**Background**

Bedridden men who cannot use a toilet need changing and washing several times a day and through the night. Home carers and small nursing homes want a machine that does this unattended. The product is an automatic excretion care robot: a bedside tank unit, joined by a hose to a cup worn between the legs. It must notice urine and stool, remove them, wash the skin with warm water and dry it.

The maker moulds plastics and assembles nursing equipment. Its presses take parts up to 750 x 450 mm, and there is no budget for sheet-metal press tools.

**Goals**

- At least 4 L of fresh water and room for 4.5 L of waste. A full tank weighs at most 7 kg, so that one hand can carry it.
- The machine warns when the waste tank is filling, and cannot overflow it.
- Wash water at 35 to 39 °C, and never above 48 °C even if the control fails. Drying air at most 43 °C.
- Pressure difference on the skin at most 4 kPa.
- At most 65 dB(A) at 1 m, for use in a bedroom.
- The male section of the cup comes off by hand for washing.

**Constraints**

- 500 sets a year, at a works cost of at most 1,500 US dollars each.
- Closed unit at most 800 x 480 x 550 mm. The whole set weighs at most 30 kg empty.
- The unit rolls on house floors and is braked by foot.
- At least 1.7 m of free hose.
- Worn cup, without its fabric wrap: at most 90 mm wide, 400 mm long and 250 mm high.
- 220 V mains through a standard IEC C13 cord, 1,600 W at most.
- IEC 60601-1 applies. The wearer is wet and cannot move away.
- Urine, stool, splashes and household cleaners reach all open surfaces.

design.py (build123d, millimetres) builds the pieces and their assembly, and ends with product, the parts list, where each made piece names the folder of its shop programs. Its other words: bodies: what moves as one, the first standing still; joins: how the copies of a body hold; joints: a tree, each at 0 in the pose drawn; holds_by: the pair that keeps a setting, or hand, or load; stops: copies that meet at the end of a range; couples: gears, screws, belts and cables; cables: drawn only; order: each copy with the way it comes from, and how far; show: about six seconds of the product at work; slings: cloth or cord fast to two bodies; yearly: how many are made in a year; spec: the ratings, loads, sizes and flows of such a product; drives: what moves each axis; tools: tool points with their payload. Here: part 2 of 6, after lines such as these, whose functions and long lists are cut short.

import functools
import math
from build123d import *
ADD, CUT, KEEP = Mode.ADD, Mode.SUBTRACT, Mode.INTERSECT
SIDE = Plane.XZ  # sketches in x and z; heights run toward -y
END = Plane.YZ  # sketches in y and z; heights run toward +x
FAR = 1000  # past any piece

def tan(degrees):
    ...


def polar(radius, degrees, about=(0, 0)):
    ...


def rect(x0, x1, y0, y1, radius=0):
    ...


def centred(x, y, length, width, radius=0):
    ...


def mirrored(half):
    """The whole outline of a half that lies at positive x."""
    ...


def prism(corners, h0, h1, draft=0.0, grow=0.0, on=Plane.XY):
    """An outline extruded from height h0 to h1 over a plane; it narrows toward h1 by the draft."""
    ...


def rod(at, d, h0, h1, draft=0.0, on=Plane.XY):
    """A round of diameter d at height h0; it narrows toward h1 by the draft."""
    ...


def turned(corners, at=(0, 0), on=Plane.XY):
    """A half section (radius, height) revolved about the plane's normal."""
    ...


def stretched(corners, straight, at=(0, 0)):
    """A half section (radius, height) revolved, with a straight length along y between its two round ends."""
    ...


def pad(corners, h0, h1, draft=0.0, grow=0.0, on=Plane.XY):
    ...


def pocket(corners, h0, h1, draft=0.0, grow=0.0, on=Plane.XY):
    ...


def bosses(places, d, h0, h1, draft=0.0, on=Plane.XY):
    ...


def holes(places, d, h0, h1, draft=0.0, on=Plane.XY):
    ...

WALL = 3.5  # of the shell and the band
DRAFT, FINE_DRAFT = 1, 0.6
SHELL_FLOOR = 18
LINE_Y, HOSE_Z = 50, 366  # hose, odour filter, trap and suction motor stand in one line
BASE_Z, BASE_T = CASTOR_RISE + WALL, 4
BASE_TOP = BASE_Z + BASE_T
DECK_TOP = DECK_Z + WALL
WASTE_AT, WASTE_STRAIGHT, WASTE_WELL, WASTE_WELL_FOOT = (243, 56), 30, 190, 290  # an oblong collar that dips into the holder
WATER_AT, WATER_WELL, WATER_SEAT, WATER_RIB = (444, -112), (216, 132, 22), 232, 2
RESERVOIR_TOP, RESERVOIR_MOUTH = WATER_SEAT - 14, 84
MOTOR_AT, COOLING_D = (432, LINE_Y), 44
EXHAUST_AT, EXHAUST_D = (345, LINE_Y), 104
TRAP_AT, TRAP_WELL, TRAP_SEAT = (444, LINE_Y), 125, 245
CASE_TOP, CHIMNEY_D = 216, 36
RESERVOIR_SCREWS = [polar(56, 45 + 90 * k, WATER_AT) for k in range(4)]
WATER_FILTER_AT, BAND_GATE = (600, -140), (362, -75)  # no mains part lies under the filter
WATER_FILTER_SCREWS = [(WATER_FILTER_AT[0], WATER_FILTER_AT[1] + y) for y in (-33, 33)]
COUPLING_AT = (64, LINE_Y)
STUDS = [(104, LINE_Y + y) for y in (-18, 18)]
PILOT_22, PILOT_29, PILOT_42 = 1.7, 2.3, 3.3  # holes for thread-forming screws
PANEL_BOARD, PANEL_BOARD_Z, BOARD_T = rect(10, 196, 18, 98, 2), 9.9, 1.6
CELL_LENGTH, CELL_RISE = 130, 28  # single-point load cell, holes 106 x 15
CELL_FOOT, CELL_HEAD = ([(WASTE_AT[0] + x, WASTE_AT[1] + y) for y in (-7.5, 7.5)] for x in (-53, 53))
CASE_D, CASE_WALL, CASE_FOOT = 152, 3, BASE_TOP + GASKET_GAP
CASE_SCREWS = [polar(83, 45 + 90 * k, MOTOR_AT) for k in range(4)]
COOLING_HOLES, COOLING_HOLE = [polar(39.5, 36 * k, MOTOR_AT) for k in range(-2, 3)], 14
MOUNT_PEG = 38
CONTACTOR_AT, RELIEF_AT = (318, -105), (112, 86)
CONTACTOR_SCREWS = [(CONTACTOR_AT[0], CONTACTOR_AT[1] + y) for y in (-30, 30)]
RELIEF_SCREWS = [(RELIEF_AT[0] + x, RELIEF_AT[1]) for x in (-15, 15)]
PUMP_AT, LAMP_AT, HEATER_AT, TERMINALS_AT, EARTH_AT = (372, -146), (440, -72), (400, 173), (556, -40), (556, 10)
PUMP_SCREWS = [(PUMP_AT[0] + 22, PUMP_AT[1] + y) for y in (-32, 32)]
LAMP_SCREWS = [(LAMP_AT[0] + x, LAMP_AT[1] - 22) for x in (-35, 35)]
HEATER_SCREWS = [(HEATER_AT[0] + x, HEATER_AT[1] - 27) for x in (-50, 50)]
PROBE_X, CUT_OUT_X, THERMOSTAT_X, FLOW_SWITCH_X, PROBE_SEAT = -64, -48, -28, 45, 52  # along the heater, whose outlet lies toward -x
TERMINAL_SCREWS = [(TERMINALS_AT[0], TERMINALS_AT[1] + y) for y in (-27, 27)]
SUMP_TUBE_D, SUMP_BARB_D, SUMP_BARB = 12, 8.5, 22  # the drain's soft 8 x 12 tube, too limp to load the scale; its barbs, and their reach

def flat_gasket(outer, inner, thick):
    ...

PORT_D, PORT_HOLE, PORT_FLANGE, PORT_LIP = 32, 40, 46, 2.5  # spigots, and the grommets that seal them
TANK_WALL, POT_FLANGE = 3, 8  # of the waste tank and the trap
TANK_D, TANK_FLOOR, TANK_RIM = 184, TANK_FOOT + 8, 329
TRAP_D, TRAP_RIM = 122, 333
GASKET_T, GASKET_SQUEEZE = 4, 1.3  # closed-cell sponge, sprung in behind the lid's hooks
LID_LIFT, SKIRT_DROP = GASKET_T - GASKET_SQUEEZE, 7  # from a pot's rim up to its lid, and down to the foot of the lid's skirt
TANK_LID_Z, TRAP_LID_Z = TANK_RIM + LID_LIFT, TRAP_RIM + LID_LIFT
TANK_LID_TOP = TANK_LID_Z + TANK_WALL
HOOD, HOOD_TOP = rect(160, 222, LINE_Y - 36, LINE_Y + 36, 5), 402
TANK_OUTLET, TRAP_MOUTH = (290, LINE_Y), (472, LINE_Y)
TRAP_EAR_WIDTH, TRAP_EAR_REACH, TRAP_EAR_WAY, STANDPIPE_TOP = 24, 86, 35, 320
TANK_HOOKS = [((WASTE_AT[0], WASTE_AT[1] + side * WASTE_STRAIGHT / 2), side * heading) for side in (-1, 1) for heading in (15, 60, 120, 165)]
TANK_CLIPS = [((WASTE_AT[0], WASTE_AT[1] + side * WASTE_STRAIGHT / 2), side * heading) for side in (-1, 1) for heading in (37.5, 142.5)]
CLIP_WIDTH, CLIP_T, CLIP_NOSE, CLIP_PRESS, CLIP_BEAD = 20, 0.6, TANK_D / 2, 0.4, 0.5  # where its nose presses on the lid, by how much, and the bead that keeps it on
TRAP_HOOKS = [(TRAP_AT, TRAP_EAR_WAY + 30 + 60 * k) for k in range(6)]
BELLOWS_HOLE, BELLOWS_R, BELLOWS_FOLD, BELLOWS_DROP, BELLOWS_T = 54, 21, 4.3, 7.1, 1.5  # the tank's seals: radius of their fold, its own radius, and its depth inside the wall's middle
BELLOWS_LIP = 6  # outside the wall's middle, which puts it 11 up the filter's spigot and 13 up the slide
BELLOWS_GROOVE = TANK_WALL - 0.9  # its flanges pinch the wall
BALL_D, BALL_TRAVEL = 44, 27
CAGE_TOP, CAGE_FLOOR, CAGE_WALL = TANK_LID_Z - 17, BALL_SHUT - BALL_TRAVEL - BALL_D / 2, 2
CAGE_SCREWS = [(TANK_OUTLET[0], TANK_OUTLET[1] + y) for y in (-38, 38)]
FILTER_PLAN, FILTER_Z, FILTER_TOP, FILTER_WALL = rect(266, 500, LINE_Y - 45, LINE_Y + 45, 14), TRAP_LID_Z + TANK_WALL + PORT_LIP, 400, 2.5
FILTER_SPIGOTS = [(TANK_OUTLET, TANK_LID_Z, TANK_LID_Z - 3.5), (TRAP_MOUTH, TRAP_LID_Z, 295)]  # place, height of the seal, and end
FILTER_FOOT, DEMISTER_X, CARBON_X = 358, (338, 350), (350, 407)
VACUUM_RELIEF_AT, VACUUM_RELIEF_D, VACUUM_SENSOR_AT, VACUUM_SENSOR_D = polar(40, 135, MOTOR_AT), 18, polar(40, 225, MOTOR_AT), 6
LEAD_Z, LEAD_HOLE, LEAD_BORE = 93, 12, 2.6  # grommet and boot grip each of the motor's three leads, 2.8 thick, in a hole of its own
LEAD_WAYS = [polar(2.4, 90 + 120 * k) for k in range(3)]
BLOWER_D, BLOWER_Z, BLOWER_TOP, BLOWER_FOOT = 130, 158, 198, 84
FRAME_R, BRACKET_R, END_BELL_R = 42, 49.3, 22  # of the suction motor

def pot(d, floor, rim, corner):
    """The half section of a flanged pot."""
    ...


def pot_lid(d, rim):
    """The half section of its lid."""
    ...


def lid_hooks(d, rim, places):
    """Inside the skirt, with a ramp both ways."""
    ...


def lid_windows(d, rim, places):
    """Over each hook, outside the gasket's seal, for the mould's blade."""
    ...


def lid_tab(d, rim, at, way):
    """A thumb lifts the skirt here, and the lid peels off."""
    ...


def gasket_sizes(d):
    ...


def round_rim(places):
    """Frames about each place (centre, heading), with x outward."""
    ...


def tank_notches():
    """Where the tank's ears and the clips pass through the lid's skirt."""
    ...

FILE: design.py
def make_tank_lid():
    x, y = WASTE_AT
    with BuildPart() as lid:
        add(stretched(pot_lid(TANK_D, TANK_RIM), WASTE_STRAIGHT, WASTE_AT))
        add(lid_hooks(TANK_D, TANK_RIM, TANK_HOOKS))
        add([*tank_notches(), *lid_windows(TANK_D, TANK_RIM, TANK_HOOKS)], mode=CUT)
        bead = [(CLIP_NOSE + 1, TANK_LID_TOP - 0.1), (CLIP_NOSE + 2.2, TANK_LID_TOP + CLIP_BEAD), (CLIP_NOSE + 3, TANK_LID_TOP + CLIP_BEAD), (CLIP_NOSE + 5, TANK_LID_TOP - 0.1)]
        add([place * prism(bead, -CLIP_WIDTH / 2, CLIP_WIDTH / 2, on=SIDE) for place in round_rim(TANK_CLIPS)])
        add(lid_tab(TANK_D, TANK_RIM, *TANK_HOOKS[-2]))
        pad(HOOD, TANK_LID_TOP - 1, HOOD_TOP, FINE_DRAFT, 0.3)
        fillet(lid.edges().group_by(Axis.Z)[-1], 3)
        pocket(HOOD, TANK_LID_Z - 1, HOOD_TOP - TANK_WALL, FINE_DRAFT, 0.33 - TANK_WALL)
        holes([(LINE_Y, HOSE_Z)], BELLOWS_HOLE, HOOD[0][0] - 2, HOOD[0][0] + 5, on=END)
        holes([TANK_OUTLET], BELLOWS_HOLE, TANK_LID_Z, TANK_LID_TOP)
        pad(centred(x + 9, y, 2.2, 190), TANK_LID_Z + 1, TANK_LID_Z - 20, FINE_DRAFT)  # splash baffle
        for side in (-1, 1):  # ribs against the vacuum
            pad(centred(x, y + side * 56, 150, 2.2), TANK_LID_Z + 1, TANK_LID_Z - 14, FINE_DRAFT)
        bosses(CAGE_SCREWS, 8.5, TANK_LID_Z + 1, CAGE_TOP, DRAFT)
        holes(CAGE_SCREWS, PILOT_42, CAGE_TOP, TANK_LID_Z - 1.5, FINE_DRAFT)
    return lid.part


def make_tank_seal():
    """60 Shore A. Its fold lets the tank settle on the load cell, and is the seat of the ball. The vacuum presses its lip on."""
    half, face, hole, r = BELLOWS_GROOVE / 2, TANK_WALL / 2 + PORT_LIP, BELLOWS_HOLE / 2, PORT_D / 2
    outer, inner, bottom, t = BELLOWS_R + BELLOWS_FOLD, BELLOWS_R - BELLOWS_FOLD, -BELLOWS_DROP - BELLOWS_FOLD, BELLOWS_T
    with BuildPart() as seal:
        add(turned([(outer - t + 0.2, face), (hole + 3, face, 1), (hole + 3, half), (hole, half), (hole, -half), (hole + 3, -half), (hole + 3, -face, 1), (outer, -face),
                    (outer, bottom, BELLOWS_FOLD), (inner, bottom, BELLOWS_FOLD), (inner - 0.1, BELLOWS_LIP - 1.5), (r - 0.3, BELLOWS_LIP), (inner, BELLOWS_LIP + 1.3), (inner + t - 0.2, BELLOWS_LIP + 1.3),
                    (inner + t, bottom + t, BELLOWS_FOLD - t), (outer - t, bottom + t, BELLOWS_FOLD - t)]))
    return seal.part


def make_float_ball():
    with BuildPart() as ball:
        Sphere(BALL_D / 2)
    return ball.part


def make_float_cage():
    """The cup shelters the ball from the air stream; liquid comes in through its floor and lifts the ball onto the outlet."""
    bore = BALL_D + 6
    with BuildPart() as cage:
        bosses([TANK_OUTLET], bore + 2 * CAGE_WALL, CAGE_TOP, CAGE_FLOOR - CAGE_WALL, DRAFT)
        fillet(cage.edges().group_by(Axis.Z)[0], 2)
        pad(centred(*TANK_OUTLET, 14, 88, 6), CAGE_TOP, CAGE_TOP - CAGE_WALL, DRAFT)
        holes([TANK_OUTLET], bore, CAGE_TOP, CAGE_FLOOR, DRAFT)
        for k in range(4):  # ribs guide the ball
            add(Pos(*TANK_OUTLET) * Rot(0, 0, 90 * k) * prism(rect(BALL_D / 2 + 0.3, bore / 2 + 0.5, -1, 1), CAGE_FLOOR, CAGE_TOP, 0.5))
        holes([polar(16, 45 + 90 * k, TANK_OUTLET) for k in range(4)], 10, CAGE_FLOOR, CAGE_FLOOR - CAGE_WALL)
        holes(CAGE_SCREWS, 4.5, CAGE_TOP, CAGE_TOP - CAGE_WALL)
    return cage.part


def make_filter_case():
    """The odour filter, a cartridge that is changed whole, bridges the waste tank's outlet and the trap's inlet. It stands on its foot and on the trap, not on the tank."""
    floor = FILTER_Z + FILTER_WALL
    with BuildPart() as case:
        pad(FILTER_PLAN, FILTER_TOP, FILTER_Z, DRAFT)
        fillet(case.edges().group_by(Axis.Z)[0], 3)
        pocket(FILTER_PLAN, FILTER_TOP, floor, DRAFT, -FILTER_WALL)
        for at, seal, end in FILTER_SPIGOTS:
            bosses([at], PORT_D + (FILTER_Z - seal) * 2 * tan(FINE_DRAFT), FILTER_Z, end, FINE_DRAFT)
            holes([at], PORT_D - 4.4, floor, end, FINE_DRAFT)
        pad(centred(FILTER_FOOT, LINE_Y, 2.4, 60), FILTER_Z, DECK_TOP, FINE_DRAFT)
        for x in (DEMISTER_X[0] - 1, CARBON_X[1] + 1):  # demister and carbon stand between two ribs
            pad(centred(x, LINE_Y, 1.6, 85), floor - 1, floor + 5, FINE_DRAFT)
    return case.part


def make_filter_cover():
    with BuildPart() as cover:
        pad(FILTER_PLAN, FILTER_TOP, FILTER_TOP + FILTER_WALL, DRAFT)
        pad(FILTER_PLAN, FILTER_TOP, FILTER_TOP - 3, DRAFT, -FILTER_WALL - 0.1)
        pocket(FILTER_PLAN, FILTER_TOP - 3, FILTER_TOP, DRAFT, -FILTER_WALL - 1.7)
        grip = [(345, FILTER_TOP + 1), (353, FILTER_TOP + 20, 8), (412, FILTER_TOP + 20, 8), (420, FILTER_TOP + 1)]
        add(prism(grip, -FAR, FAR, on=SIDE) & prism(rect(340, 425, LINE_Y - 1.4, LINE_Y + 1.4), FILTER_TOP, FILTER_TOP + 21, FINE_DRAFT))
    return cover.part


def filter_block(x0, x1):
    floor = FILTER_Z + FILTER_WALL
    with BuildPart() as block:
        pad(mirrored([(41.3, floor), (42.2, FILTER_TOP - 3.1), (40.6, FILTER_TOP - 3.1), (40.6, FILTER_TOP)]), x0, x1, on=END)
    return block.part


def make_demister():
    return filter_block(*DEMISTER_X)


def make_carbon():
    return filter_block(*CARBON_X)


def trap_ears(width, reach, h0, h1, radius=0):
    return Pos(*TRAP_AT) * Rot(0, 0, TRAP_EAR_WAY) * prism(centred(0, 0, 2 * reach, width, radius), h0, h1, DRAFT)


def make_trap():
    """Liquid stays in the pot; air leaves by the standpipe. It lifts out of its well by its two ears, and its lid peels off."""
    floor, end = TRAP_SEAT + TANK_WALL, CASE_TOP - 10
    with BuildPart() as trap:
        add(turned(pot(TRAP_D, TRAP_SEAT, TRAP_RIM, 6), TRAP_AT))
        add(trap_ears(TRAP_EAR_WIDTH, TRAP_EAR_REACH, TRAP_RIM, TRAP_RIM - TANK_WALL, 5) - rod(TRAP_AT, TRAP_D + 4, TRAP_SEAT, TRAP_RIM))
        bosses([MOTOR_AT], PORT_D + 0.4, floor - 1, STANDPIPE_TOP, FINE_DRAFT)
        bosses([MOTOR_AT], PORT_D + (TRAP_SEAT + 1 - CASE_TOP) * 2 * tan(FINE_DRAFT), TRAP_SEAT + 1, end, FINE_DRAFT)
        holes([MOTOR_AT], PORT_D - 4, end, STANDPIPE_TOP, FINE_DRAFT)
    return trap.part


def make_trap_gasket():
    outer, inner = gasket_sizes(TRAP_D)
    with BuildPart() as gasket:
        bosses([(0, 0)], outer, 0, GASKET_T)
        holes([(0, 0)], inner, 0, GASKET_T)
    return gasket.part


def trap_notches():
    return trap_ears(TRAP_EAR_WIDTH + 1.6, TRAP_D / 2 + POT_FLANGE + 3, TRAP_RIM - SKIRT_DROP, TRAP_RIM + 0.3)


def make_trap_lid():
    with BuildPart() as lid:
        add(turned(pot_lid(TRAP_D, TRAP_RIM), TRAP_AT))
        add(lid_hooks(TRAP_D, TRAP_RIM, TRAP_HOOKS))
        add([trap_notches(), *lid_windows(TRAP_D, TRAP_RIM, TRAP_HOOKS)], mode=CUT)
        add(lid_tab(TRAP_D, TRAP_RIM, *TRAP_HOOKS[1]))
        holes([TRAP_MOUTH], PORT_HOLE, TRAP_LID_Z, TRAP_LID_Z + TANK_WALL)
    return lid.part


def case_radius(z):
    return CASE_D / 2 - (z - BASE_TOP) * tan(DRAFT)


def make_motor_case():
    with BuildPart() as case:
        add(turned([(0, CASE_TOP), (case_radius(CASE_TOP), CASE_TOP, 5), (CASE_D / 2, CASE_FOOT + CASE_WALL, 1), (90, CASE_FOOT + CASE_WALL), (90, CASE_FOOT),
                    (CASE_D / 2 - CASE_WALL, CASE_FOOT), (case_radius(CASE_TOP) - CASE_WALL, CASE_TOP - CASE_WALL, 2), (0, CASE_TOP - CASE_WALL)], MOTOR_AT))
        for at, d in ((MOTOR_AT, PORT_HOLE), (VACUUM_RELIEF_AT, VACUUM_RELIEF_D), (VACUUM_SENSOR_AT, VACUUM_SENSOR_D)):
            holes([at], d, CASE_TOP - CASE_WALL, CASE_TOP)
        bosses(CASE_SCREWS, 9, CASE_FOOT, BASE_TOP, DRAFT)  # they stand on the plate, and set the gasket's squeeze
        holes(CASE_SCREWS, 4.5, BASE_TOP, CASE_FOOT + CASE_WALL, -DRAFT)
        holes([(LINE_Y, LEAD_Z)], LEAD_HOLE, MOTOR_AT[0] + 65, MOTOR_AT[0] + 80, on=END)  # the motor's lead
    return case.part


MOTOR_SEAL_SQUEEZE = 1.5  # between the blower's top and the case's roof


def make_motor_seal():
    """Rubber ring between the blower's rim and the case; it parts the suction side from the exhaust. It goes into the case ahead of the liner, and its mouth leads the blower in."""
    r, top = BLOWER_D / 2, CASE_TOP - CASE_WALL + MOTOR_SEAL_SQUEEZE
    with BuildPart() as seal:
        add(turned([(r - 11, BLOWER_TOP), (r - 0.5, BLOWER_TOP), (r - 0.3, BLOWER_TOP - 7), (r + 2.5, BLOWER_TOP - 10), (r + 5.4, BLOWER_TOP - 10), (r + 5.2, BLOWER_TOP + 5, 2), (r - 3, BLOWER_TOP + 6, 1),
                    (r - 4, top, 1), (r - 10, top, 1)]))
    return seal.part


MOUNT_FLOOR, MOUNT_BORE = BASE_TOP + 3.5, MOUNT_PEG - 6


def make_motor_mount():
    """A rubber boot that carries the motor, and parts its cooling air, inside, from the moist exhaust round it."""
    neck, hub = BRACKET_R - 0.5, END_BELL_R - 0.3
    with BuildPart() as mount:
        add(turned([(MOUNT_BORE / 2, BASE_Z), (MOUNT_PEG / 2 + 0.2, BASE_Z), (MOUNT_PEG / 2 + 0.3, BASE_TOP), (neck + 2, BASE_TOP), (neck + 3, BLOWER_Z), (neck, BLOWER_Z), (neck - 1, MOUNT_FLOOR),
                    (hub + 8, MOUNT_FLOOR), (hub + 7.5, BLOWER_FOOT, 1), (hub + 0.1, BLOWER_FOOT), (hub, BLOWER_FOOT - 9), (MOUNT_BORE / 2 + 0.2, BLOWER_FOOT - 9)], MOTOR_AT))
        holes(COOLING_HOLES, COOLING_HOLE, MOUNT_FLOOR, BASE_TOP, DRAFT)
        holes([(LINE_Y + y, LEAD_Z + z) for y, z in LEAD_WAYS], LEAD_BORE, MOTOR_AT[0] + FRAME_R, MOTOR_AT[0] + 60, on=END)  # the motor's leads
    return mount.part


LINER_D, LINER_T, LINER_Z = 145, 5, (BASE_TOP + 34, BLOWER_Z - 4)  # its bore passes over the blower


def make_case_liner():
    with BuildPart() as liner:
        bosses([(0, 0)], LINER_D, *LINER_Z)
        holes([(0, 0)], LINER_D - 2 * LINER_T, *LINER_Z)
    return liner.part


def make_suction_motor():
    """Bypass motor for wet air. The blower discharges at its rim; a closed bracket with a shaft seal parts it from the windings, which have a fan of their own."""
    r, bore = BLOWER_D / 2, FRAME_R - 3
    with BuildPart() as motor:
        add(turned([(17, BLOWER_TOP + 4), (24, BLOWER_TOP), (r, BLOWER_TOP, 2), (r, BLOWER_Z), (BRACKET_R, BLOWER_Z), (BRACKET_R, BLOWER_Z - 8), (FRAME_R, BLOWER_Z - 8), (FRAME_R, BLOWER_FOOT, 5),
                    (END_BELL_R, BLOWER_FOOT), (END_BELL_R, BLOWER_FOOT - 9), (0, BLOWER_FOOT - 9), (0, BLOWER_FOOT - 6), (4.05, BLOWER_FOOT - 6), (4.05, BLOWER_FOOT + 3), (bore, BLOWER_FOOT + 3),
                    (bore, BLOWER_Z), (4.05, BLOWER_Z), (4.05, BLOWER_Z + 8), (r - 1.5, BLOWER_Z + 8), (r - 1.5, BLOWER_TOP - 1.5), (23, BLOWER_TOP - 1.5), (16, BLOWER_TOP + 2.5)]))
        for y in (-9, 0, 9):  # finger guard
            pad(centred(0, y, 2 * math.sqrt(18**2 - y**2), 1.5), BLOWER_TOP + 2.5, BLOWER_TOP + 3.3)
        for k in range(6):  # discharge slots
            add(Rot(0, 0, 30 * k) * prism(centred(0, 0, 2 * r + 2, 22), BLOWER_Z + 10, BLOWER_Z + 18), mode=CUT)
        add(turned([(20.5, 116), (bore + 1, 116), (bore + 1, 140), (20.5, 140)]) & prism(centred(0, 0, 2 * FRAME_R, 50), 100, 160))  # field stack
        for side in (-1, 1):  # brush holders
            pad(centred(side * 26.5, 0, 27, 13, 1), 97, 108)
        holes([(0, 136)], 24, -50, 50, on=SIDE)  # cooling air in
        holes([polar(10.5, 60 * k) for k in range(6)], 9.5, BLOWER_FOOT - 9, BLOWER_FOOT + 3)  # and out
    return motor.part


def make_suction_rotor():
    with BuildPart() as rotor:
        bosses([(0, 0)], 8, BLOWER_FOOT - 5.9, BLOWER_TOP - 6)
        bosses([(0, 0)], 12, BLOWER_FOOT + 3.1, 97)
        for k in range(4):  # cooling fan
            add(Rot(0, 0, 45 * k) * prism(centred(0, 0, 70, 1.2), BLOWER_FOOT + 4, BLOWER_FOOT + 11))
        bosses([(0, 0)], 24, 97, 108)  # commutator
        bosses([(0, 0)], 40, 112, 146)  # armature
        bosses([(0, 0)], 112, BLOWER_Z + 22, BLOWER_Z + 23.5)
        for k in range(9):
            add(Rot(0, 0, 40 * k) * Pos(36, 0) * Rot(0, 0, 35) * prism(centred(0, 0, 38, 1.2), BLOWER_Z + 23, BLOWER_TOP - 6))
    return rotor.part


def snap_stem(d, bore, body, high):
    """The half section of a unit that snaps into the motor case's top."""
    return [(bore / 2, -CASE_WALL - 3), (d / 2 - 0.5, -CASE_WALL - 3), (d / 2 + 0.5, -CASE_WALL), (d / 2, -CASE_WALL), (d / 2, 0), (body / 2, 0), (body / 2, high, 1), (0, high), (0, 2), (bore / 2, 2)]


def make_vacuum_relief():
    """Its sprung disc lets air in at 15 kPa, which also feeds the blower while the ball is shut."""
    with BuildPart() as valve:
        add(turned(snap_stem(VACUUM_RELIEF_D, 15, 24, 18)))
        holes([polar(7, 60 * k) for k in range(6)], 5, 18, 8)
    return valve.part


def make_vacuum_sensor():
    with BuildPart() as sensor:
        add(turned(snap_stem(VACUUM_SENSOR_D, 2.5, 16, 14)))
    return sensor.part


def grommet(middle, hole, rim):
    """The half section of a grommet for a 3 mm wall, from its middle outward; hole and rim are radii."""
    half, face = TANK_WALL / 2, TANK_WALL / 2 + PORT_LIP
    side = [*middle, (rim, face, 1), (rim, half), (hole, half)]
    return side + [(c[0], -c[1], *c[2:]) for c in reversed(side)]


def make_port_seal():
    with BuildPart() as seal:
        add(turned(grommet([(PORT_D / 2 - 0.7, 1), (PORT_D / 2 + 0.5, TANK_WALL / 2 + PORT_LIP)], PORT_HOLE / 2, PORT_FLANGE / 2)))
    return seal.part


def make_lead_grommet():
    face = TANK_WALL / 2 + PORT_LIP
    with BuildPart() as seal:
        add(turned(grommet([(0, face)], LEAD_HOLE / 2 + 0.5, 8)))
        holes(LEAD_WAYS, LEAD_BORE, -face, face)
    return seal.part


def make_exhaust_filter():
    with BuildPart() as cassette:
        bosses([(0, 0)], EXHAUST_D + 3, SHELL_FLOOR, SHELL_FLOOR + 40)
        for y in range(-40, 41, 8):  # pleats
            pocket(centred(0, y, 2 * math.sqrt(48**2 - y**2) - 4, 2.5), SHELL_FLOOR + 6, BASE_Z)
    return cassette.part


def make_load_cell():
    half = CELL_LENGTH / 2
    with BuildPart() as cell:
        pad([(-half, 0), (25 - half, 0), (25 - half, 3), (half, 3), (half, CELL_RISE), (half - 25, CELL_RISE), (half - 25, CELL_RISE - 3), (-half, CELL_RISE - 3)], -15, 15, on=SIDE)
        holes([(x, CELL_RISE / 2) for x in (-18, 18)], 18, -15, 15, on=SIDE)
        pocket(centred(0, CELL_RISE / 2, 36, 8), -15, 15, on=SIDE)
        holes([(x - WASTE_AT[0], y - WASTE_AT[1]) for x, y in CELL_FOOT + CELL_HEAD], 5, 0, CELL_RISE)
    return cell.part


# ================================================================ water path
WATER_TANK, WATER_TOP, WATER_WALL = (211, 127, 22), 449, 3  # takes 4.6 L, and 4.7 L to its brim
HANDLE, HANDLE_R, HANDLE_TROUGH = (140, 24, 8), 3, (96, 86, 34)  # a bar, sunk flush in the top, bridges a trough for four fingers
WATER_FOOT, WATER_PARTING = WATER_SEAT + WATER_RIB, DECK_TOP + 12
NECK_D, NECK_PITCH, NECK_BORE, NECK_LENGTH = 48, 3, 40, 24  # thread 48 x 3
NECK_END = WATER_FOOT - NECK_LENGTH
CAP_WASHER, CAP_SEAT = 2, NECK_END - 1.6  # the washer's free thickness, and where the cap holds it
RESERVOIR_D, RESERVOIR_FLANGE, RESERVOIR_Z, RESERVOIR_WALL = 88, 126, 178, 2.5
RESERVOIR_GASKET = (RESERVOIR_MOUTH + 10, RESERVOIR_MOUTH - 1, 3)
RESERVOIR_OUTLET, RESERVOIR_RETURN, FLOAT_AT = (polar(26, angle, WATER_AT) for angle in (0, 90, 180))
VALVE_TIP = NECK_END - 8
TUBE_D, BARB_D, TUBE_GRIP = 7, 5, 9  # the water line, its barbs, and how far it is pushed onto them


def barb(at, h0, h1, on=Plane.XY, d=BARB_D):
    """A barb from its root at h0: 5 across for the 4 x 7 water line, 3.8 for the cup's 3 x 5 tubes."""
    add(rod(at, d, h0, h1, on=on))
    add(rod(at, 0.6 * d, h0, h1, on=on), mode=CUT)


@functools.cache
def water_tank_body(inset=0.0):
    plan, top = centred(0, 0, *WATER_TANK), WATER_TOP - inset
    with BuildPart() as body:
        pad(plan, WATER_PARTING, top, DRAFT, -inset)
        pad(plan, WATER_PARTING, WATER_FOOT + inset, DRAFT, -inset)
        fillet(body.edges().group_by(Axis.Z)[0] + body.edges().group_by(Axis.Z)[-1], 12 - inset)
        pocket(centred(0, 0, *HANDLE_TROUGH[:2], 20), top, top - HANDLE_TROUGH[2], 5, inset)
        fillet(body.edges().filter_by_position(Axis.Z, top - HANDLE_TROUGH[2] - 0.1, top - HANDLE_TROUGH[2] + 0.1), 10 + inset)
        pocket(centred(0, 0, HANDLE[0] + 22, HANDLE[1] + 22, 14), top, top - HANDLE[2], 35, inset / 2)
    return body.part


def make_water_tank():
    with BuildPart() as tank:
        add(water_tank_body())
        add(water_tank_body(WATER_WALL), mode=CUT)
        holes([(0, 0)], NECK_BORE, WATER_FOOT, WATER_FOOT + WATER_WALL + 1)
    return tank.part


def make_tank_handle():
    """Welded onto the tank at both ends."""
    length, width, thick = HANDLE
    with BuildPart() as handle:
        pad(centred(0, thick / 2, width, thick, HANDLE_R), -length / 2, length / 2, on=END)
    return handle.part


def make_tank_neck():
    """Spin-welded onto the tank."""
    with BuildPart() as neck:
        bosses([(0, 0)], NECK_D + 14, WATER_FOOT, WATER_FOOT - 3)
        bosses([(0, 0)], NECK_D, WATER_FOOT, NECK_END)
        holes([(0, 0)], NECK_BORE, WATER_FOOT, NECK_END)
    return neck.part


def make_water_cap():
    """It is unscrewed to fill the tank; its sprung valve is drawn lifted by the reservoir's pin."""
    foot, top, r = CAP_SEAT - 3, NECK_END + 15, NECK_D / 2
    with BuildPart() as cap:
        add(turned([(7, foot), (r + 4, foot, 1.5), (r + 4, top), (r, top), (r, CAP_SEAT), (9, CAP_SEAT), (9, CAP_SEAT + 6), (7, CAP_SEAT + 6)]))
        holes([polar(r + 5, 20 * k) for k in range(18)], 4, foot, top)  # grip
        pad(centred(0, 0, 16, 2), foot, CAP_SEAT)
        bosses([(0, 0)], 4, VALVE_TIP, CAP_SEAT + 11)
        bosses([(0, 0)], 20, CAP_SEAT + 9, CAP_SEAT + 11)
    return cap.part


def make_reservoir():
    """It is sealed to the collar under the water tank's well, so that what the tank lets out too much rises into the well."""
    floor, flange = RESERVOIR_Z + RESERVOIR_WALL, RESERVOIR_TOP - RESERVOIR_WALL
    with BuildPart() as reservoir:
        bosses([WATER_AT], RESERVOIR_D, RESERVOIR_TOP, RESERVOIR_Z, DRAFT)
        fillet(reservoir.edges().group_by(Axis.Z)[0], 3)
        bosses([WATER_AT], RESERVOIR_FLANGE, RESERVOIR_TOP, flange, DRAFT)
        holes([WATER_AT], RESERVOIR_D - 2 * RESERVOIR_WALL, RESERVOIR_TOP, floor, DRAFT)
        holes(RESERVOIR_SCREWS, 4.5, flange, RESERVOIR_TOP)
        bosses([WATER_AT], 9, floor - 1, VALVE_TIP, 2)  # lifts the cap's valve
        holes([WATER_AT], 4.6, RESERVOIR_Z, VALVE_TIP - 2, 2)
        holes([RESERVOIR_OUTLET, RESERVOIR_RETURN], 4, RESERVOIR_Z, floor)
        holes([FLOAT_AT], 8, RESERVOIR_Z, floor)
    return reservoir.part


def make_reservoir_gasket():
    return flat_gasket(*RESERVOIR_GASKET)


RESERVOIR_BARB = 14


def make_reservoir_barb():
    """Spin-welded under the reservoir."""
    with BuildPart() as fitting:
        bosses([(0, 0)], 12, 0, -2)
        barb((0, 0), 0, -RESERVOIR_BARB)
    return fitting.part


FLOAT_WASHER, FLOAT_LIFT = 1.5, 1.2  # its rubber washer, free and squeezed


def make_float_switch():
    with BuildPart() as switch:
        add(turned([(0, -10), (4, -10), (4, RESERVOIR_WALL), (7, RESERVOIR_WALL), (7, 5), (3, 5), (3, 7), (9, 7, 2), (9, 20, 2), (3, 20), (3, 24), (0, 24)]))
    return switch.part


FILTER_DEPTH = 110


def make_water_filter_case():
    with BuildPart() as case:
        bosses([(0, 0)], 46, 3, -FILTER_DEPTH)
        pad(centred(0, 0, 18, 80, 9), 0, 3)
        bosses([(0, 0)], 56, 0, 3)
        holes([(0, 0)], 40, 3, 3 - FILTER_DEPTH)
        holes([(0, y - WATER_FILTER_AT[1]) for _, y in WATER_FILTER_SCREWS], 4.5, 0, 3)
        for y in (-11, 11):
            barb((0, y), 3 - FILTER_DEPTH, -FILTER_DEPTH - 12)
    return case.part


def make_water_filter():
    with BuildPart() as cartridge:
        add(turned([(0, 3 - FILTER_DEPTH), (16, 3 - FILTER_DEPTH), (16, -12), (20.02, -12), (20.02, 3), (24, 3), (24, 8, 2), (0, 8)]))
        pad([(-20, 7), (-16, 24, 6), (16, 24, 6), (20, 7)], -3, 3, on=END)  # knob
    return cartridge.part


PUMP_AXIS = 32  # over the base plate


def make_pump():
    """Peristaltic head on a geared motor, along x."""
    with BuildPart() as pump:
        bosses([(0, PUMP_AXIS)], 56, -24, 8, on=END)
        bosses([(0, PUMP_AXIS)], 37, 8, 84, on=END)
        pad(rect(-24, 24, 0, PUMP_AXIS), 8, 11, on=END)
        pad(rect(8, 32, -39, 39, 3), 0, 3)
        holes([(x - PUMP_AT[0], y - PUMP_AT[1]) for x, y in PUMP_SCREWS], 4.5, 0, 3)
        holes([(0, PUMP_AXIS)], 44, -21, 2, on=END)
        holes([(0, PUMP_AXIS)], 6.1, 2, 30, on=END)
        for y in (-15, 15):
            barb((-9, y), PUMP_AXIS + 12, PUMP_AXIS + 38)
    return pump.part


def make_pump_rotor():
    with BuildPart() as rotor:
        bosses([(0, PUMP_AXIS)], 6, -20.9, 29.9, on=END)
        bosses([(0, PUMP_AXIS)], 26, -2, 1.9, on=END)
        bosses([polar(10, 120 * k + 30, (0, PUMP_AXIS)) for k in range(3)], 12, -18, -2, on=END)
    return rotor.part


def make_uv_lamp():
    with BuildPart() as lamp:
        bosses([(0, 22)], 32, -55, 55, on=END)
        for x, y in LAMP_SCREWS:
            pad(rect(x - LAMP_AT[0] - 7, x - LAMP_AT[0] + 7, -29, 8, 2), 0, 3)
            pad(centred(x - LAMP_AT[0], 0, 14, 16), 3, 10)
            holes([(x - LAMP_AT[0], y - LAMP_AT[1])], 4.5, 0, 3)
        for x in (-42, 42):
            barb((x, 0), 34, 50)
    return lamp.part


RELIEF_AXIS, RELIEF_HALF, RELIEF_TOP = 38, 26, 62  # its line over the base plate, and the tips of its barbs


def make_relief_valve():
    """The line from the heater runs through it along y; at 1.5 bar it spills back to the reservoir by its upper barb. So the water warms up with the cup's valves shut."""
    with BuildPart() as valve:
        pad(centred(0, 0, 42, 18, 4), 0, 4)
        bosses([(0, 0)], 18, 4, RELIEF_TOP - 14)
        holes([(x - RELIEF_AT[0], 0) for x, _ in RELIEF_SCREWS], 4.5, 0, 4)
        barb((0, RELIEF_AXIS), -RELIEF_HALF, RELIEF_HALF, SIDE)
        barb((0, 0), RELIEF_TOP - 16, RELIEF_TOP)
    return valve.part


def ear_clamp(tube, bore):
    """Drawn with the tube's wall, which it squeezes onto the barb"""
    with BuildPart() as clamp:
        bosses([(0, 0)], tube + 1, -2.5, 2.5)
        pad(rect(-1.5, 1.5, tube / 2, tube / 2 + 2.5, 0.5), -2.5, 2.5)  # the pinched ear
        holes([(0, 0)], bore, -2.5, 2.5)
    return clamp.part


def make_tube_clamp():
    return ear_clamp(TUBE_D, BARB_D)


def make_drain_clamp():
    return ear_clamp(SUMP_TUBE_D, SUMP_BARB_D)


def make_water_heater():
    with BuildPart() as heater:
        bosses([(0, 27)], 44, -72, 66, on=END)
        bosses([(0, 27)], 48, 66, 76, on=END)
        for x, y in HEATER_SCREWS:
            pad(rect(x - HEATER_AT[0] - 7, x - HEATER_AT[0] + 7, -32.5, 8, 2), 0, 3)
            pad(centred(x - HEATER_AT[0], 0, 14, 16), 3, 10)
            holes([(x - HEATER_AT[0], y - HEATER_AT[1])], 4.5, 0, 3)
        bosses([(THERMOSTAT_X, 0)], 16, 45, 54)  # thermostat and thermal fuse
        pad(centred(FLOW_SWITCH_X, 0, 24, 12, 2), 45, PROBE_SEAT + 2)  # reed contact of its flow switch
        bosses([(PROBE_X, 0), (CUT_OUT_X, 0)], 12, 45, PROBE_SEAT)  # both wells stand in the water that leaves
        holes([(PROBE_X, 0), (CUT_OUT_X, 0)], 6, PROBE_SEAT, PROBE_SEAT - 12)
        barb((0, 27), -70, -86, END)  # outlet
        barb((0, 38), 74, 90, END)  # inlet
        for y in (-9, 0, 9):
            pad(centred(y, 18, 0.8, 6.3), 75, 85, on=END)
    return heater.part


def make_thermistor():
    with BuildPart() as probe:
        bosses([(0, 0)], 6, 0, -8)
        pad([polar(5.7, 60 * k) for k in range(6)], 0, 6)
    return probe.part


CUT_OUT_HEIGHT = 11


def make_water_cut_out():
    with BuildPart() as switch:
        bosses([(0, 0)], 6, 0, -8)
        pad([polar(6.9, 30 + 60 * k) for k in range(6)], 0, 4)
        bosses([(0, 0)], 11, 4, CUT_OUT_HEIGHT)
    return switch.part


def make_terminal_block():
    with BuildPart() as block:
        pad(centred(0, 0, 22, 66, 2), 0, 4)
        pad(centred(0, 0, 22, 42, 1), 4, 18)
        holes([(0, y - TERMINALS_AT[1]) for _, y in TERMINAL_SCREWS], 4.5, 0, 4)
        holes([(x, y) for x in (-5, 5) for y in (-15, -5, 5, 15)], 5, 18, 14)
        for y in (-10, 10):
            pocket(centred(0, y, 17, 17), 9, 14)
    return block.part


def make_terminal_bar():
    with BuildPart() as bar:
        pad(centred(0, 0, 17, 17), 9, 14)
    return bar.part


CONTACTOR_TABS, CONTACTOR_TOP = {"line": 18, "load": 6, "coil": -18}, 58  # pairs of tabs, 16 apart

def make_contactor():
    with BuildPart() as relay:
        pad(centred(0, 0, 14, 68.5, 4), 0, 3)
        pad(centred(0, 0, 33.5, 50.5, 1.5), 0, 47)
        holes([(0, y - CONTACTOR_AT[1]) for _, y in CONTACTOR_SCREWS], 4.5, 0, 3)
        for y in CONTACTOR_TABS.values():
            for x in (-8, 8):
                pad(centred(x, y, 6.3, 0.8), 47, CONTACTOR_TOP)
    return relay.part


def make_earth_lug():
    with BuildPart() as lug:
        bosses([(0, 0)], 9, 0, 1)
        pad(rect(-2.5, 2.5, -12, 0), 0, 1)
        bosses([(0, 2.2)], 4.4, 9, 18, on=SIDE)
        holes([(0, 0)], 4.3, 0, 1)
    return lug.part


def make_toothed_washer():
    with BuildPart() as washer:
        pad([polar(4 if k % 2 else 3.2, 15 * k) for k in range(24)], 0, 0.5)
        holes([(0, 0)], 4.3, 0, 0.5)
    return washer.part


def make_cord_plug():
    """IEC 60320 C13."""
    with BuildPart() as plug:
        pad([(-12.3, -8.3), (12.3, -8.3), (12.3, 3.3), (7.3, 8.3), (-7.3, 8.3), (-12.3, 3.3)], -16, 0)
        pad(centred(0, 0, 26, 18, 3), 0, 18)
        bosses([(0, 10)], 12, 10, 32, 4, END)  # the cord leaves at a right angle
        for pin in ((-7, -2), (7, -2), (0, 2)):
            pocket(centred(*pin, 1.94, 3.96), -16, -1)  # its contacts grip the pins
    return plug.part


def make_mains_plug():
    """CEE 7/4, as used in Korea."""
    with BuildPart() as plug:
        add(turned([(0, 0), (18, 0, 2), (18, 18, 3), (6, 36), (5, 48), (0, 48)]))
        bosses([(-9.5, 0), (9.5, 0)], 4.8, 0, -19)
    return plug.part


# ================================================================ hose connector, along x about the hose's axis
SLEEVE_D, SLEEVE_BORE = 70, 65
HOSE_D, HOSE_BORE = 31, 25
LINE_OFFSET = 20  # water line and cable lie this far from the hose's axis
CUFF_X, NECK_X, BODY_X = -22, -4, (50, 136)
CONNECTOR_WALL = 2.5
FLANGE_X, FLANGE_T, FLANGE_D = 80, 4, 38
SPIGOT_X, SPIGOT_D, SPIGOT_BORE, SPIGOT_GROOVE = (50, 132), 28, 21, 126
HOSE_SEAT, HOSE_GROOVES = 26, (57, 64)  # the clamp presses the hose into two grooves
SLIDE_X, SLIDE_BORE, SLIDE_COLLAR, SLIDE_TRAVEL = (118, 169), 28.2, (54.4, 10), 30
KNOB_X, KNOB_STEM = SLIDE_X[0] + SLIDE_COLLAR[1] / 2, 8
CONNECTOR_SCREWS = [(x, y) for x in (70, 126) for y in (-33, 33)]
LEG_Z = DECK_TOP + 4 - HOSE_Z
CABLE_EXIT, CABLE_STOP = centred(53, 0, 22, 8, 3.9), (26, -LINE_OFFSET, 0)  # a tie on the cable stops behind the exit


def connector_body(inset=0.0):
    r, neck, body = SLEEVE_BORE / 2 - inset, 27 - inset, 30 - inset
    start, end = (CUFF_X - 1, BODY_X[1] + 1) if inset else (CUFF_X, BODY_X[1])
    return turned([(0, start), (r, start + 1), (r, NECK_X - 5 - inset / 2), (neck, NECK_X - inset / 2), (neck, BODY_X[0] - 5 + inset / 2), (body, BODY_X[0] + inset / 2), (body, end - 1), (0, end)], on=END)


def connector_half(side):
    with BuildPart() as half:
        add(connector_body())
        bosses(CONNECTOR_SCREWS, 9, 0, side * 12, DRAFT)
        if side < 0:
            bosses([(x, y - LINE_Y) for x, y in STUDS], 10, -18, LEG_Z, DRAFT)
        add(connector_body(CONNECTOR_WALL), mode=CUT)
        for x0, x1, bore in ((FLANGE_X - 2.2, FLANGE_X - 0.2, 33.6), (FLANGE_X + FLANGE_T + 0.2, FLANGE_X + FLANGE_T + 2.2, 33.6), (BODY_X[1] - 2.6, BODY_X[1] + 2, PORT_D + 0.4)):
            web = prism(rect(x0, x1, -31, 31), 0, side * 30, -0.55) & connector_body()  # two hold the spigot's flange, the third guides the slide
            add(web - rod((0, 0), bore, x0 - 1, x1 + 1, on=END))
        add(prism(rect(-100, 200, -100, 100), 0, -side * 100), mode=CUT)
        pocket(CABLE_EXIT, 20, 40, on=SIDE)
        if side < 0:
            holes(CONNECTOR_SCREWS, PILOT_29 + 0.1, 0, -10, FINE_DRAFT)
            holes([(x, y - LINE_Y) for x, y in STUDS], PILOT_42 + 0.1, LEG_Z, LEG_Z + 17, FINE_DRAFT)
            holes([(COUPLING_AT[0], 0)], 10, -20, -35)
        else:
            holes(CONNECTOR_SCREWS, 3.2, 0, 4)
            holes(CONNECTOR_SCREWS, 6.3, 24, 4, FINE_DRAFT)
            pocket(centred(KNOB_X - SLIDE_TRAVEL / 2, 0, SLIDE_TRAVEL + KNOB_STEM, KNOB_STEM + 0.4, KNOB_STEM / 2), 26, 32)  # its ends stop the slide
    return half.part


def make_connector_base():
    return connector_half(-1)


def make_connector_top():
    return connector_half(1)


GROOVE_WIDTH = 2.65
SPIGOT_GROOVES = [(SPIGOT_GROOVE, 24.8)] + [(x, HOSE_SEAT - 1.6) for x in HOSE_GROOVES]  # place and root; the first is for a 24.5 x 2 ring


def spigot_profile():
    """(radius, x) from the hose's end."""
    (x0, x1), r = SPIGOT_X, SPIGOT_D / 2
    return [(12, x0), (HOSE_SEAT / 2, x0 + 2), (HOSE_SEAT / 2, FLANGE_X - 6), (16.5, FLANGE_X - 6), (16.5, FLANGE_X), (FLANGE_D / 2, FLANGE_X), (FLANGE_D / 2, FLANGE_X + FLANGE_T),
            (16.5, FLANGE_X + FLANGE_T), (16.5, FLANGE_X + FLANGE_T + 3), (r, FLANGE_X + FLANGE_T + 3), (r, x1 - 1.5), (r - 0.6, x1)]


def make_hose_spigot():
    with BuildPart() as spigot:
        add(turned([(SPIGOT_BORE / 2, SPIGOT_X[0]), *spigot_profile(), (SPIGOT_BORE / 2, SPIGOT_X[1])]))
        for x, root in SPIGOT_GROOVES:
            add(turned(rect(root / 2, SPIGOT_D, x - GROOVE_WIDTH / 2, x + GROOVE_WIDTH / 2)), mode=CUT)
    return spigot.part


def slide_profile():
    (x0, x1), (collar, length) = SLIDE_X, SLIDE_COLLAR
    return [(collar / 2 - 0.5, x0), (collar / 2, x0 + 0.5), (collar / 2, x0 + length - 0.5), (collar / 2 - 0.5, x0 + length), (PORT_D / 2, x0 + length), (PORT_D / 2, x1 - 2), (PORT_D / 2 - 0.8, x1)]


def make_connector_slide():
    with BuildPart() as slide:
        add(turned([(SLIDE_BORE / 2, SLIDE_X[0] + 1.5), (SLIDE_BORE / 2 + 0.6, SLIDE_X[0]), *slide_profile(), (SLIDE_BORE / 2, SLIDE_X[1])]))
        holes([(0, KNOB_X)], 4, -SLIDE_COLLAR[0] / 2, 9.5 - SLIDE_COLLAR[0] / 2, on=SIDE)  # M4 for the knob
    return slide.part


def make_slide_knob():
    with BuildPart() as knob:
        add(turned([(0, -8), (2, -8), (2, 0), (KNOB_STEM / 2, 0), (KNOB_STEM / 2, 4), (9, 5), (9, 14, 3), (0, 14)]))
    return knob.part


def make_ball_stud():
    with BuildPart() as stud:
        add(turned([(0, 9), (2.1, 7), (2.1, 0), (4.5, 0), (4.5, -2), (2.9, -2), (2.9, -9.6), (3.6, -10.3), (3.6, -12), (1.5, -15), (0, -15)]))
    return stud.part


def make_stud_socket():
    with BuildPart() as socket:
        add(turned([(3, 2), (8, 2, 1), (8, 0), (6, 0), (6, -WALL), (7.5, -WALL), (6, -WALL - 2), (3, -WALL - 2)]))
    return socket.part


COUPLING_BORE = 8


def make_water_plug():
    """Elbow half of the self-sealing coupling; its barb points along the hose."""
    with BuildPart() as plug:
        add(turned([(0, -17.4), (3.5, -17.4), (3.5, -24), (6, -24), (6, -26.6), (5, -26.6), (5, -38), (COUPLING_BORE / 2, -38), (COUPLING_BORE / 2, -56), (0, -56)]))
        barb((0, -LINE_OFFSET - 1), -1, -16, END)
    return plug.part


def make_water_socket():
    with BuildPart() as socket:
        add(turned([(COUPLING_BORE / 2, 4), (9, 4), (9, 0), (7, 0), (7, -22), (2.5, -22), (2.5, -34), (1.3, -34), (1.3, -10), (COUPLING_BORE / 2, -10)]))
    return socket.part


def make_hose_clamp():
    with BuildPart() as clamp:
        bosses([(0, 0)], HOSE_D + 1.2, -3.5, 3.5)
        pad(rect(-3, 3, HOSE_D / 2, HOSE_D / 2 + 4, 1), -3.5, 3.5)  # the pinched ear
        holes([(0, 0)], HOSE_D - 0.4, -3.5, 3.5)
    return clamp.part


# ================================================================ the cup: x from its rear wall to the tongue, z up from its sole
# Its halves are drawn for the right side, which lies at -y, so that heights over SIDE run outward.
CUP_WALL, CUP_SOLE, CUP_TOP, CUP_TIP = 2, 3, 158, 327
CUP_LOW, CUP_HIGH = 40, 27  # half widths below and above the waist
CUP_WAIST = (41, 84)
CUP_SECTION = [(0, CUP_SOLE), (CUP_LOW, CUP_SOLE + 0.5, 8), (CUP_LOW, CUP_WAIST[0], 30), (CUP_HIGH, CUP_WAIST[1], 40), (CUP_HIGH, CUP_TOP - 0.35, 9), (0, CUP_TOP)]
BASIN_SECTION = [(0, 11.5), (28, 13, 12), (28, CUP_WAIST[0], 25), (18, CUP_WAIST[1], 40), (18, 170), (0, 170)]
BASIN_BACK, BASIN_LIP, BASIN_TOP = 178, 266, 122
BASIN_PLAN = [(BASIN_BACK, 0), (BASIN_BACK + 1, -31, 9), (BASIN_LIP, -31, 30), (BASIN_LIP + 0.5, 0), (BASIN_LIP, 31, 30), (BASIN_BACK + 1, 31, 9)]
CUP_FACE = [(194, 200), (194, 64.6, 90), (244, 18.5, 85), (340, 7.4)]  # the J on which the cushion lies
FLANGE_BACK, LIP_HEIGHT, BAND_WIDTH = 3.4, 3.5, 14
LIP_BEAD, LIP_NECK = 0.7, 1.7  # the bead round the lip's outside, over which the cushion snaps, and the room under it
WELD_STEP = 1  # the halves of bowl and tube are welded in a step that runs along every wetted wall
AIR_SLOTS, AIR_SLOT, LOUVRE = [84 + 6 * k for k in range(11)], (3.5, 19), 35  # louvres in the rear wall: heights, size in each half, and their fall outward
VENT_MESH = (AIR_SLOTS[0] - 4, AIR_SLOTS[-1] + 9, AIR_SLOT[1] + 3.5)  # behind them: foot, top and half width
COLLAR_SEAL = (64.4, 6)  # a foam disc shuts the collar round hose, water line and cable
COLLAR_LINE = LINE_OFFSET + 3.5  # from the hose's axis to water line and cable
COLLAR_SEAL_HOLES = [(HOSE_D - 3, (0, 0)), (TUBE_D - 0.6, (0, COLLAR_LINE)), (5.4, (-COLLAR_LINE, 0))]
CABLE_FORK_X, CABLE_FORK_T, CABLE_FORK_EDGE, CABLE_FORK_SLOT = -9, 1.6, 18.5, 6.2  # in the collar; the hose keeps the cable in its slot, and a tie on the cable stops behind it
TONGUE_ROOT, TONGUE_BLEND = 272, 3
COLLAR_D, COLLAR_Z, COLLAR_LENGTH = 65, 40.5, 20
RECEIVER_X, RECEIVER_TOP = 135, 145
HOUSING_SCREWS = [(6, 9), (12, 86), (54, 84), (12, 140), (120, 143)]
BOWL_SCREWS, BOWL_PILOT = [(145, 23), (207, 38), (189, 75)], 5.8
DRAIN_Z, DRAIN_D, DRAIN_BORE, DRAIN_MOUTH, DRAIN_SOCKET = 22, 25, 21, 24.6, (138, 150)
AIR_Z, AIR_MOUTH, AIR_HALF, AIR_END = 80, (60, 81), 7, 146
AIR_WAY = [(BASIN_BACK + 3, AIR_MOUTH[0] - 1.2), (BASIN_BACK + 3, AIR_MOUTH[1] - 1.2), (158, AIR_Z + 10.5, 6), (AIR_END - 4, AIR_Z + 10.5), (AIR_END - 4, AIR_Z - 10.5), (156, AIR_Z - 10.5, 6)]
AIR_SOCKET = (AIR_END + 8.2, 1.8)  # where the duct's nose ends, and its wall
BREAKER_X, BREAKER_Z, BREAKER_BORE = 168, 104.5, 21  # the vacuum breaker's socket in the bowl's back, high over any liquid
BREAKER_NICHE, BREAKER_NICHE_HALF = [(BASIN_BACK - 4, 92.5), (BASIN_BACK + 3, 88), (BASIN_BACK + 3, 117), (BASIN_BACK - 4, 116.6)], 15.5  # its air goes round the adapter's guide
FLAP_AT, FLAP_PIN, FLAP_HALF, FLAP_LENGTH, FLAP_OPENS = (BASIN_BACK + 0.6, 83.3), 2, 8, 24.5, 60  # it hangs over the dryer's mouth
SENSOR_AT, SENSOR, SENSOR_SEAT = (204, 24), (17, 8, 3), 30.2
DRAIN_ELECTRODES, FLOOR_ELECTRODES, ELECTRODE_HOLE = [(160, 0), (170, 0)], [(x, y) for y in (-5, 5) for x in (216, 230)], 3.1
NOZZLE_AT, NOZZLE_D, NOZZLE_WIDTH, JOURNAL_D = (167.5, 45.5), 18, 10, 8
SHIELD = [(NOZZLE_AT[0], 6.2, 7.5, 7.5, 1), (NOZZLE_AT[0] + 5.5, 6.2, 8.8, 9.2, 2.5), (BASIN_BACK + 1.5, 8.4, 10.5, 11.5, 5)]  # the flare round the nozzle: x, half width, depth under and over its axis, corners
NOZZLE_RANGE, NOZZLE_SWEEP, JOURNAL_LEAD = [-70, 180], [-60, 50], 6.5  # from stop to stop, and while it washes; turned right back it rinses its shield
MODULE, TEETH = 0.5, {"pinion": 18, "idler wheel": 36, "idler pinion": 16, "wheel": 22}  # 2.75 to 1
BACKLASH, IDLER_WAY, PINION_WAY = 0.1, 160, 162  # added to each centre distance; where the next axis lies
IDLER_AT = polar(MODULE * (TEETH["wheel"] + TEETH["idler pinion"]) / 2 + BACKLASH, IDLER_WAY, NOZZLE_AT)
PINION_AT = polar(MODULE * (TEETH["idler wheel"] + TEETH["pinion"]) / 2 + BACKLASH, PINION_WAY, IDLER_AT)
GEAR_CASE, GEAR_CASE_Y = [(131, 29.5, 5), (175.7, 30.5, 4), (175.7, 69, 6), (131, 76, 5)], (14, 16, 25, 26.5)  # back, floor, rim and cover
GEAR_CASE_SCREWS = [(160, 35), (162, 63.5)]
EAR_SCREWS = [(PINION_AT[0] - 8, PINION_AT[1] + z) for z in (-17.5, 17.5)]
ARM_Y, WHEEL_Y, IDLER_Y, PINION_Y = (16.2, 17.7), (17.7, 21.2), (18, 21.6, 24.8), (18.2, 21.4, 24.6)
ARM_R, ARM_HALF, STOP_HALF = 6.4, 15, 40  # the arm that homes the nozzle, and half angles of arm and stop
FAN_SIZE, FAN_PITCH, FAN_X, DUCT_X = 40, 32, 89, 97  # a spacer lies between fan and duct
CUP_BOARD_AT, CUP_BOARD_SIZE, CUP_BOARD_Y = (42, 122), (52, 58), 15.5
CUP_BOARD_HOLES = [(-22, -25), (22, -25), (-22, 25), (22, 25)]
VALVE_AT, VALVE_Y = (92, 124), 15
VALVE_SCREWS = [(VALVE_AT[0] + x, VALVE_AT[1]) for x in (-18, 18)]
URINE_PORT, WATER_PORT = (146, 16), (156, -12)  # in the receiver's floor
FLUSH_AT, SMALL_BARB = (185.8, 0), 3.8


def whole(half):
    return half + [(-c[0], *c[1:]) for c in reversed(half[1:-1])]


def cup_half_width(z):
    share = min(max((z - CUP_WAIST[0]) / (CUP_WAIST[1] - CUP_WAIST[0]), 0), 1)
    return CUP_LOW + share * (CUP_HIGH - CUP_LOW)


def behind_face(grow, draft):
    """All that lies behind and below the cup's J, moved forward by grow."""
    return prism([(-60, -40), (-60, 200), *CUP_FACE, (340, -40)], -1, 45, draft, grow, SIDE)


def behind_flange(grow=0.0):
    return behind_face(grow - FLANGE_BACK, -FINE_DRAFT) & prism(rect(-70, TONGUE_ROOT + grow, -50, 210), -1, 45, -FINE_DRAFT, on=SIDE)


def right_side():
    return prism(rect(-100, 400, -50, 300), 0, 100, on=SIDE)


def both(solid):
    return solid + solid.mirror(Plane.XZ)


@functools.cache
def housing_body(inset=0.0):
    r = COLLAR_D / 2 - inset
    with BuildPart() as body:
        pad([(CUP_LOW, CUP_SOLE - 0.5), *[(-c[0], *c[1:]) for c in CUP_SECTION[1:-1]], (CUP_LOW, CUP_TOP + 0.5)], -5, 300, 0, -inset, END)
        add(prism([(inset - 0.6, 50), (inset + 0.6, -50), (310, -50), (310, 50)], -10, 200), mode=KEEP)
        fillet([e for e in body.edges() if e.bounding_box().max.X < 5 and e.center().Y < 20], 3.2 - inset)
        end = -COLLAR_LENGTH - 2 * inset
        add(turned([(0, end), (r, end + 0.4), (r, 3.5), (0, 3.5)], (0, COLLAR_Z), END))
    return body.part


def dry_room(inset):
    """What the housing's wall and the receiver enclose."""
    return housing_body(inset) - prism(rect(RECEIVER_X - inset, 400, BASIN_TOP - inset, 200), -50, 50, on=SIDE)


def housing_lap(play=0.0):
    """The halves meet in a step that runs right round the dry room, but for the louvres, and is bedded in silicone"""
    return weld_rebate(dry_room(CUP_WALL / 2 + play) - dry_room(CUP_WALL + 0.3) - prism(rect(-5, 5, VENT_MESH[0] + 2, VENT_MESH[1] - 2), -50, 50, on=SIDE))


def housing_half(screwed, drilled):
    """screwed: the half that takes the screws' heads."""
    floor = BASIN_TOP - CUP_WALL
    with BuildPart() as half:
        add(housing_body())
        add(housing_body(CUP_WALL), mode=CUT)
        with BuildPart(mode=Mode.PRIVATE) as inside:
            pad([(RECEIVER_X - 1.8, floor + 0.2), (200, floor + 0.2), (200, BASIN_TOP - 0.2), (RECEIVER_X - 0.2, BASIN_TOP - 0.2), (RECEIVER_X - 0.2, 170), (RECEIVER_X - 1.8, 170)],
                0, 26, -0.5, on=SIDE)  # the receiver's back and floor, which runs on beside the bowl to its flange
            add(basin(CUP_WALL + 0.1), mode=CUT)
            x, z = HOUSING_SCREWS[0]  # the first boss runs into the corner
            pad([(0, 0), (x + 4, 0), (x + 4, z + 4, 4), (0, z + 4)], 0, 45, -0.5, on=SIDE)
            bosses(HOUSING_SCREWS[1:], 8.2 if screwed else 5.6, 0, 45, -0.5, SIDE)
            for x, z in BOWL_SCREWS:
                bosses([(x, z)], 7.4, cup_half_width(z) - 4, 45, -DRAFT, SIDE)
            for x, reach in ((FAN_X - 12, 20.1), (DUCT_X + 9, 20.1)):  # cradle of fan and duct
                pad(centred(x, AIR_Z, 1.3, 22), reach, 45, -FINE_DRAFT, on=SIDE)
            if screwed:  # the cable's fork, with a flared mouth
                pad(centred(CABLE_FORK_X, COLLAR_Z, CABLE_FORK_T, COLLAR_D), CABLE_FORK_EDGE, 45, -FINE_DRAFT, on=SIDE)
                r = CABLE_FORK_SLOT / 2
                slot = [(1 - CABLE_FORK_EDGE, r + 2.5), (2 - COLLAR_LINE, r + 0.1), (-COLLAR_LINE - r, r, r - 0.1)]
                pocket([(y, COLLAR_Z + way * up, *corner) for way in (1, -1) for y, up, *corner in slot[::way]], CABLE_FORK_X - 2, CABLE_FORK_X + 2, on=END)
            else:
                bosses([(CUP_BOARD_AT[0] + x, CUP_BOARD_AT[1] + z) for x, z in CUP_BOARD_HOLES], 5.6, CUP_BOARD_Y + BOARD_T, 30, -DRAFT, SIDE)
                bosses(VALVE_SCREWS, 5.6, VALVE_Y + 2, 30, -DRAFT, SIDE)
        add(inside.part & housing_body(CUP_WALL / 2))
        add(right_side() & behind_flange(-0.1), mode=KEEP)
        pocket([(RECEIVER_X + 0.1, 170), (RECEIVER_X + 0.1, RECEIVER_TOP, 1), (183, RECEIVER_TOP, 9), (191, 128), (200, 128), (200, 170)], -1, 30, -FINE_DRAFT, on=SIDE)
        # the shallow band for the wrap's hook strip
        add((housing_body() - housing_body(0.4)) - behind_face(-BAND_WIDTH, 0) - prism(rect(0, 400, -100, 100), 0, CUP_SOLE + 3), mode=CUT)
        for z in AIR_SLOTS:
            pocket([(x, z + x * tan(LOUVRE) + up) for x, up in ((-1, 0), (2.9, 0), (2.9, AIR_SLOT[0]), (-1, AIR_SLOT[0]))], -1, AIR_SLOT[1], DRAFT, on=SIDE)
        for x, z in BOWL_SCREWS:
            holes([(x, z)], 2.5, cup_half_width(z) - 5, 45, on=SIDE)
            holes([(x, z)], 4.8, cup_half_width(z) - 2.2, 45, -DRAFT, SIDE)
        if screwed:
            holes(HOUSING_SCREWS, 3.2, 0, 2, on=SIDE)
            holes(HOUSING_SCREWS, 5.8, 2, 45, -0.5, SIDE)
        else:
            holes(HOUSING_SCREWS, PILOT_29 + 0.1, 0, 13, FINE_DRAFT, SIDE)
            holes(HOUSING_SCREWS[:1], 5.8, 15, 45, -0.5, SIDE)  # cores the corner
            holes([(CUP_BOARD_AT[0] + x, CUP_BOARD_AT[1] + z) for x, z in CUP_BOARD_HOLES] + VALVE_SCREWS, PILOT_29, VALVE_Y, CUP_HIGH - 1.4, on=SIDE)
        port, d = (WATER_PORT, 9) if screwed else (URINE_PORT, 13)
        if drilled:
            holes([(port[0], -abs(port[1]))], d, floor - 1, BASIN_TOP + 1)
        if screwed:
            add(weld_tongue(half.part, housing_lap(0.1)))
        else:
            add(housing_lap(), mode=CUT)
            mirror(about=Plane.XZ, mode=Mode.REPLACE)
    return half.part


def make_right_housing(drilled=True):
    return housing_half(True, drilled)


def make_left_housing(drilled=True):
    return housing_half(False, drilled)


def make_vent_mesh():
    """It lets the dryer's air in and keeps splashes out."""
    foot, top, half = VENT_MESH
    edge = CUP_WALL + half * 1.2 / 100  # it follows the wall's draft
    with BuildPart() as mesh:
        pad([(edge, -half), (CUP_WALL, 0), (edge, half), (edge + 0.5, half), (CUP_WALL + 0.5, 0), (edge + 0.5, -half)], foot, top)
    return mesh.part


def make_collar_seal():
    d, thick = COLLAR_SEAL
    with BuildPart() as seal:
        bosses([(0, 0)], d, 0, thick)
        for bore, place in COLLAR_SEAL_HOLES:
            holes([place], bore, 0, thick)
    return seal.part


@functools.cache
def basin(grow=0.0):
    return prism(whole(BASIN_SECTION), 160, 280, 0, grow, END) & prism(BASIN_PLAN, 0, 180, 0, grow)
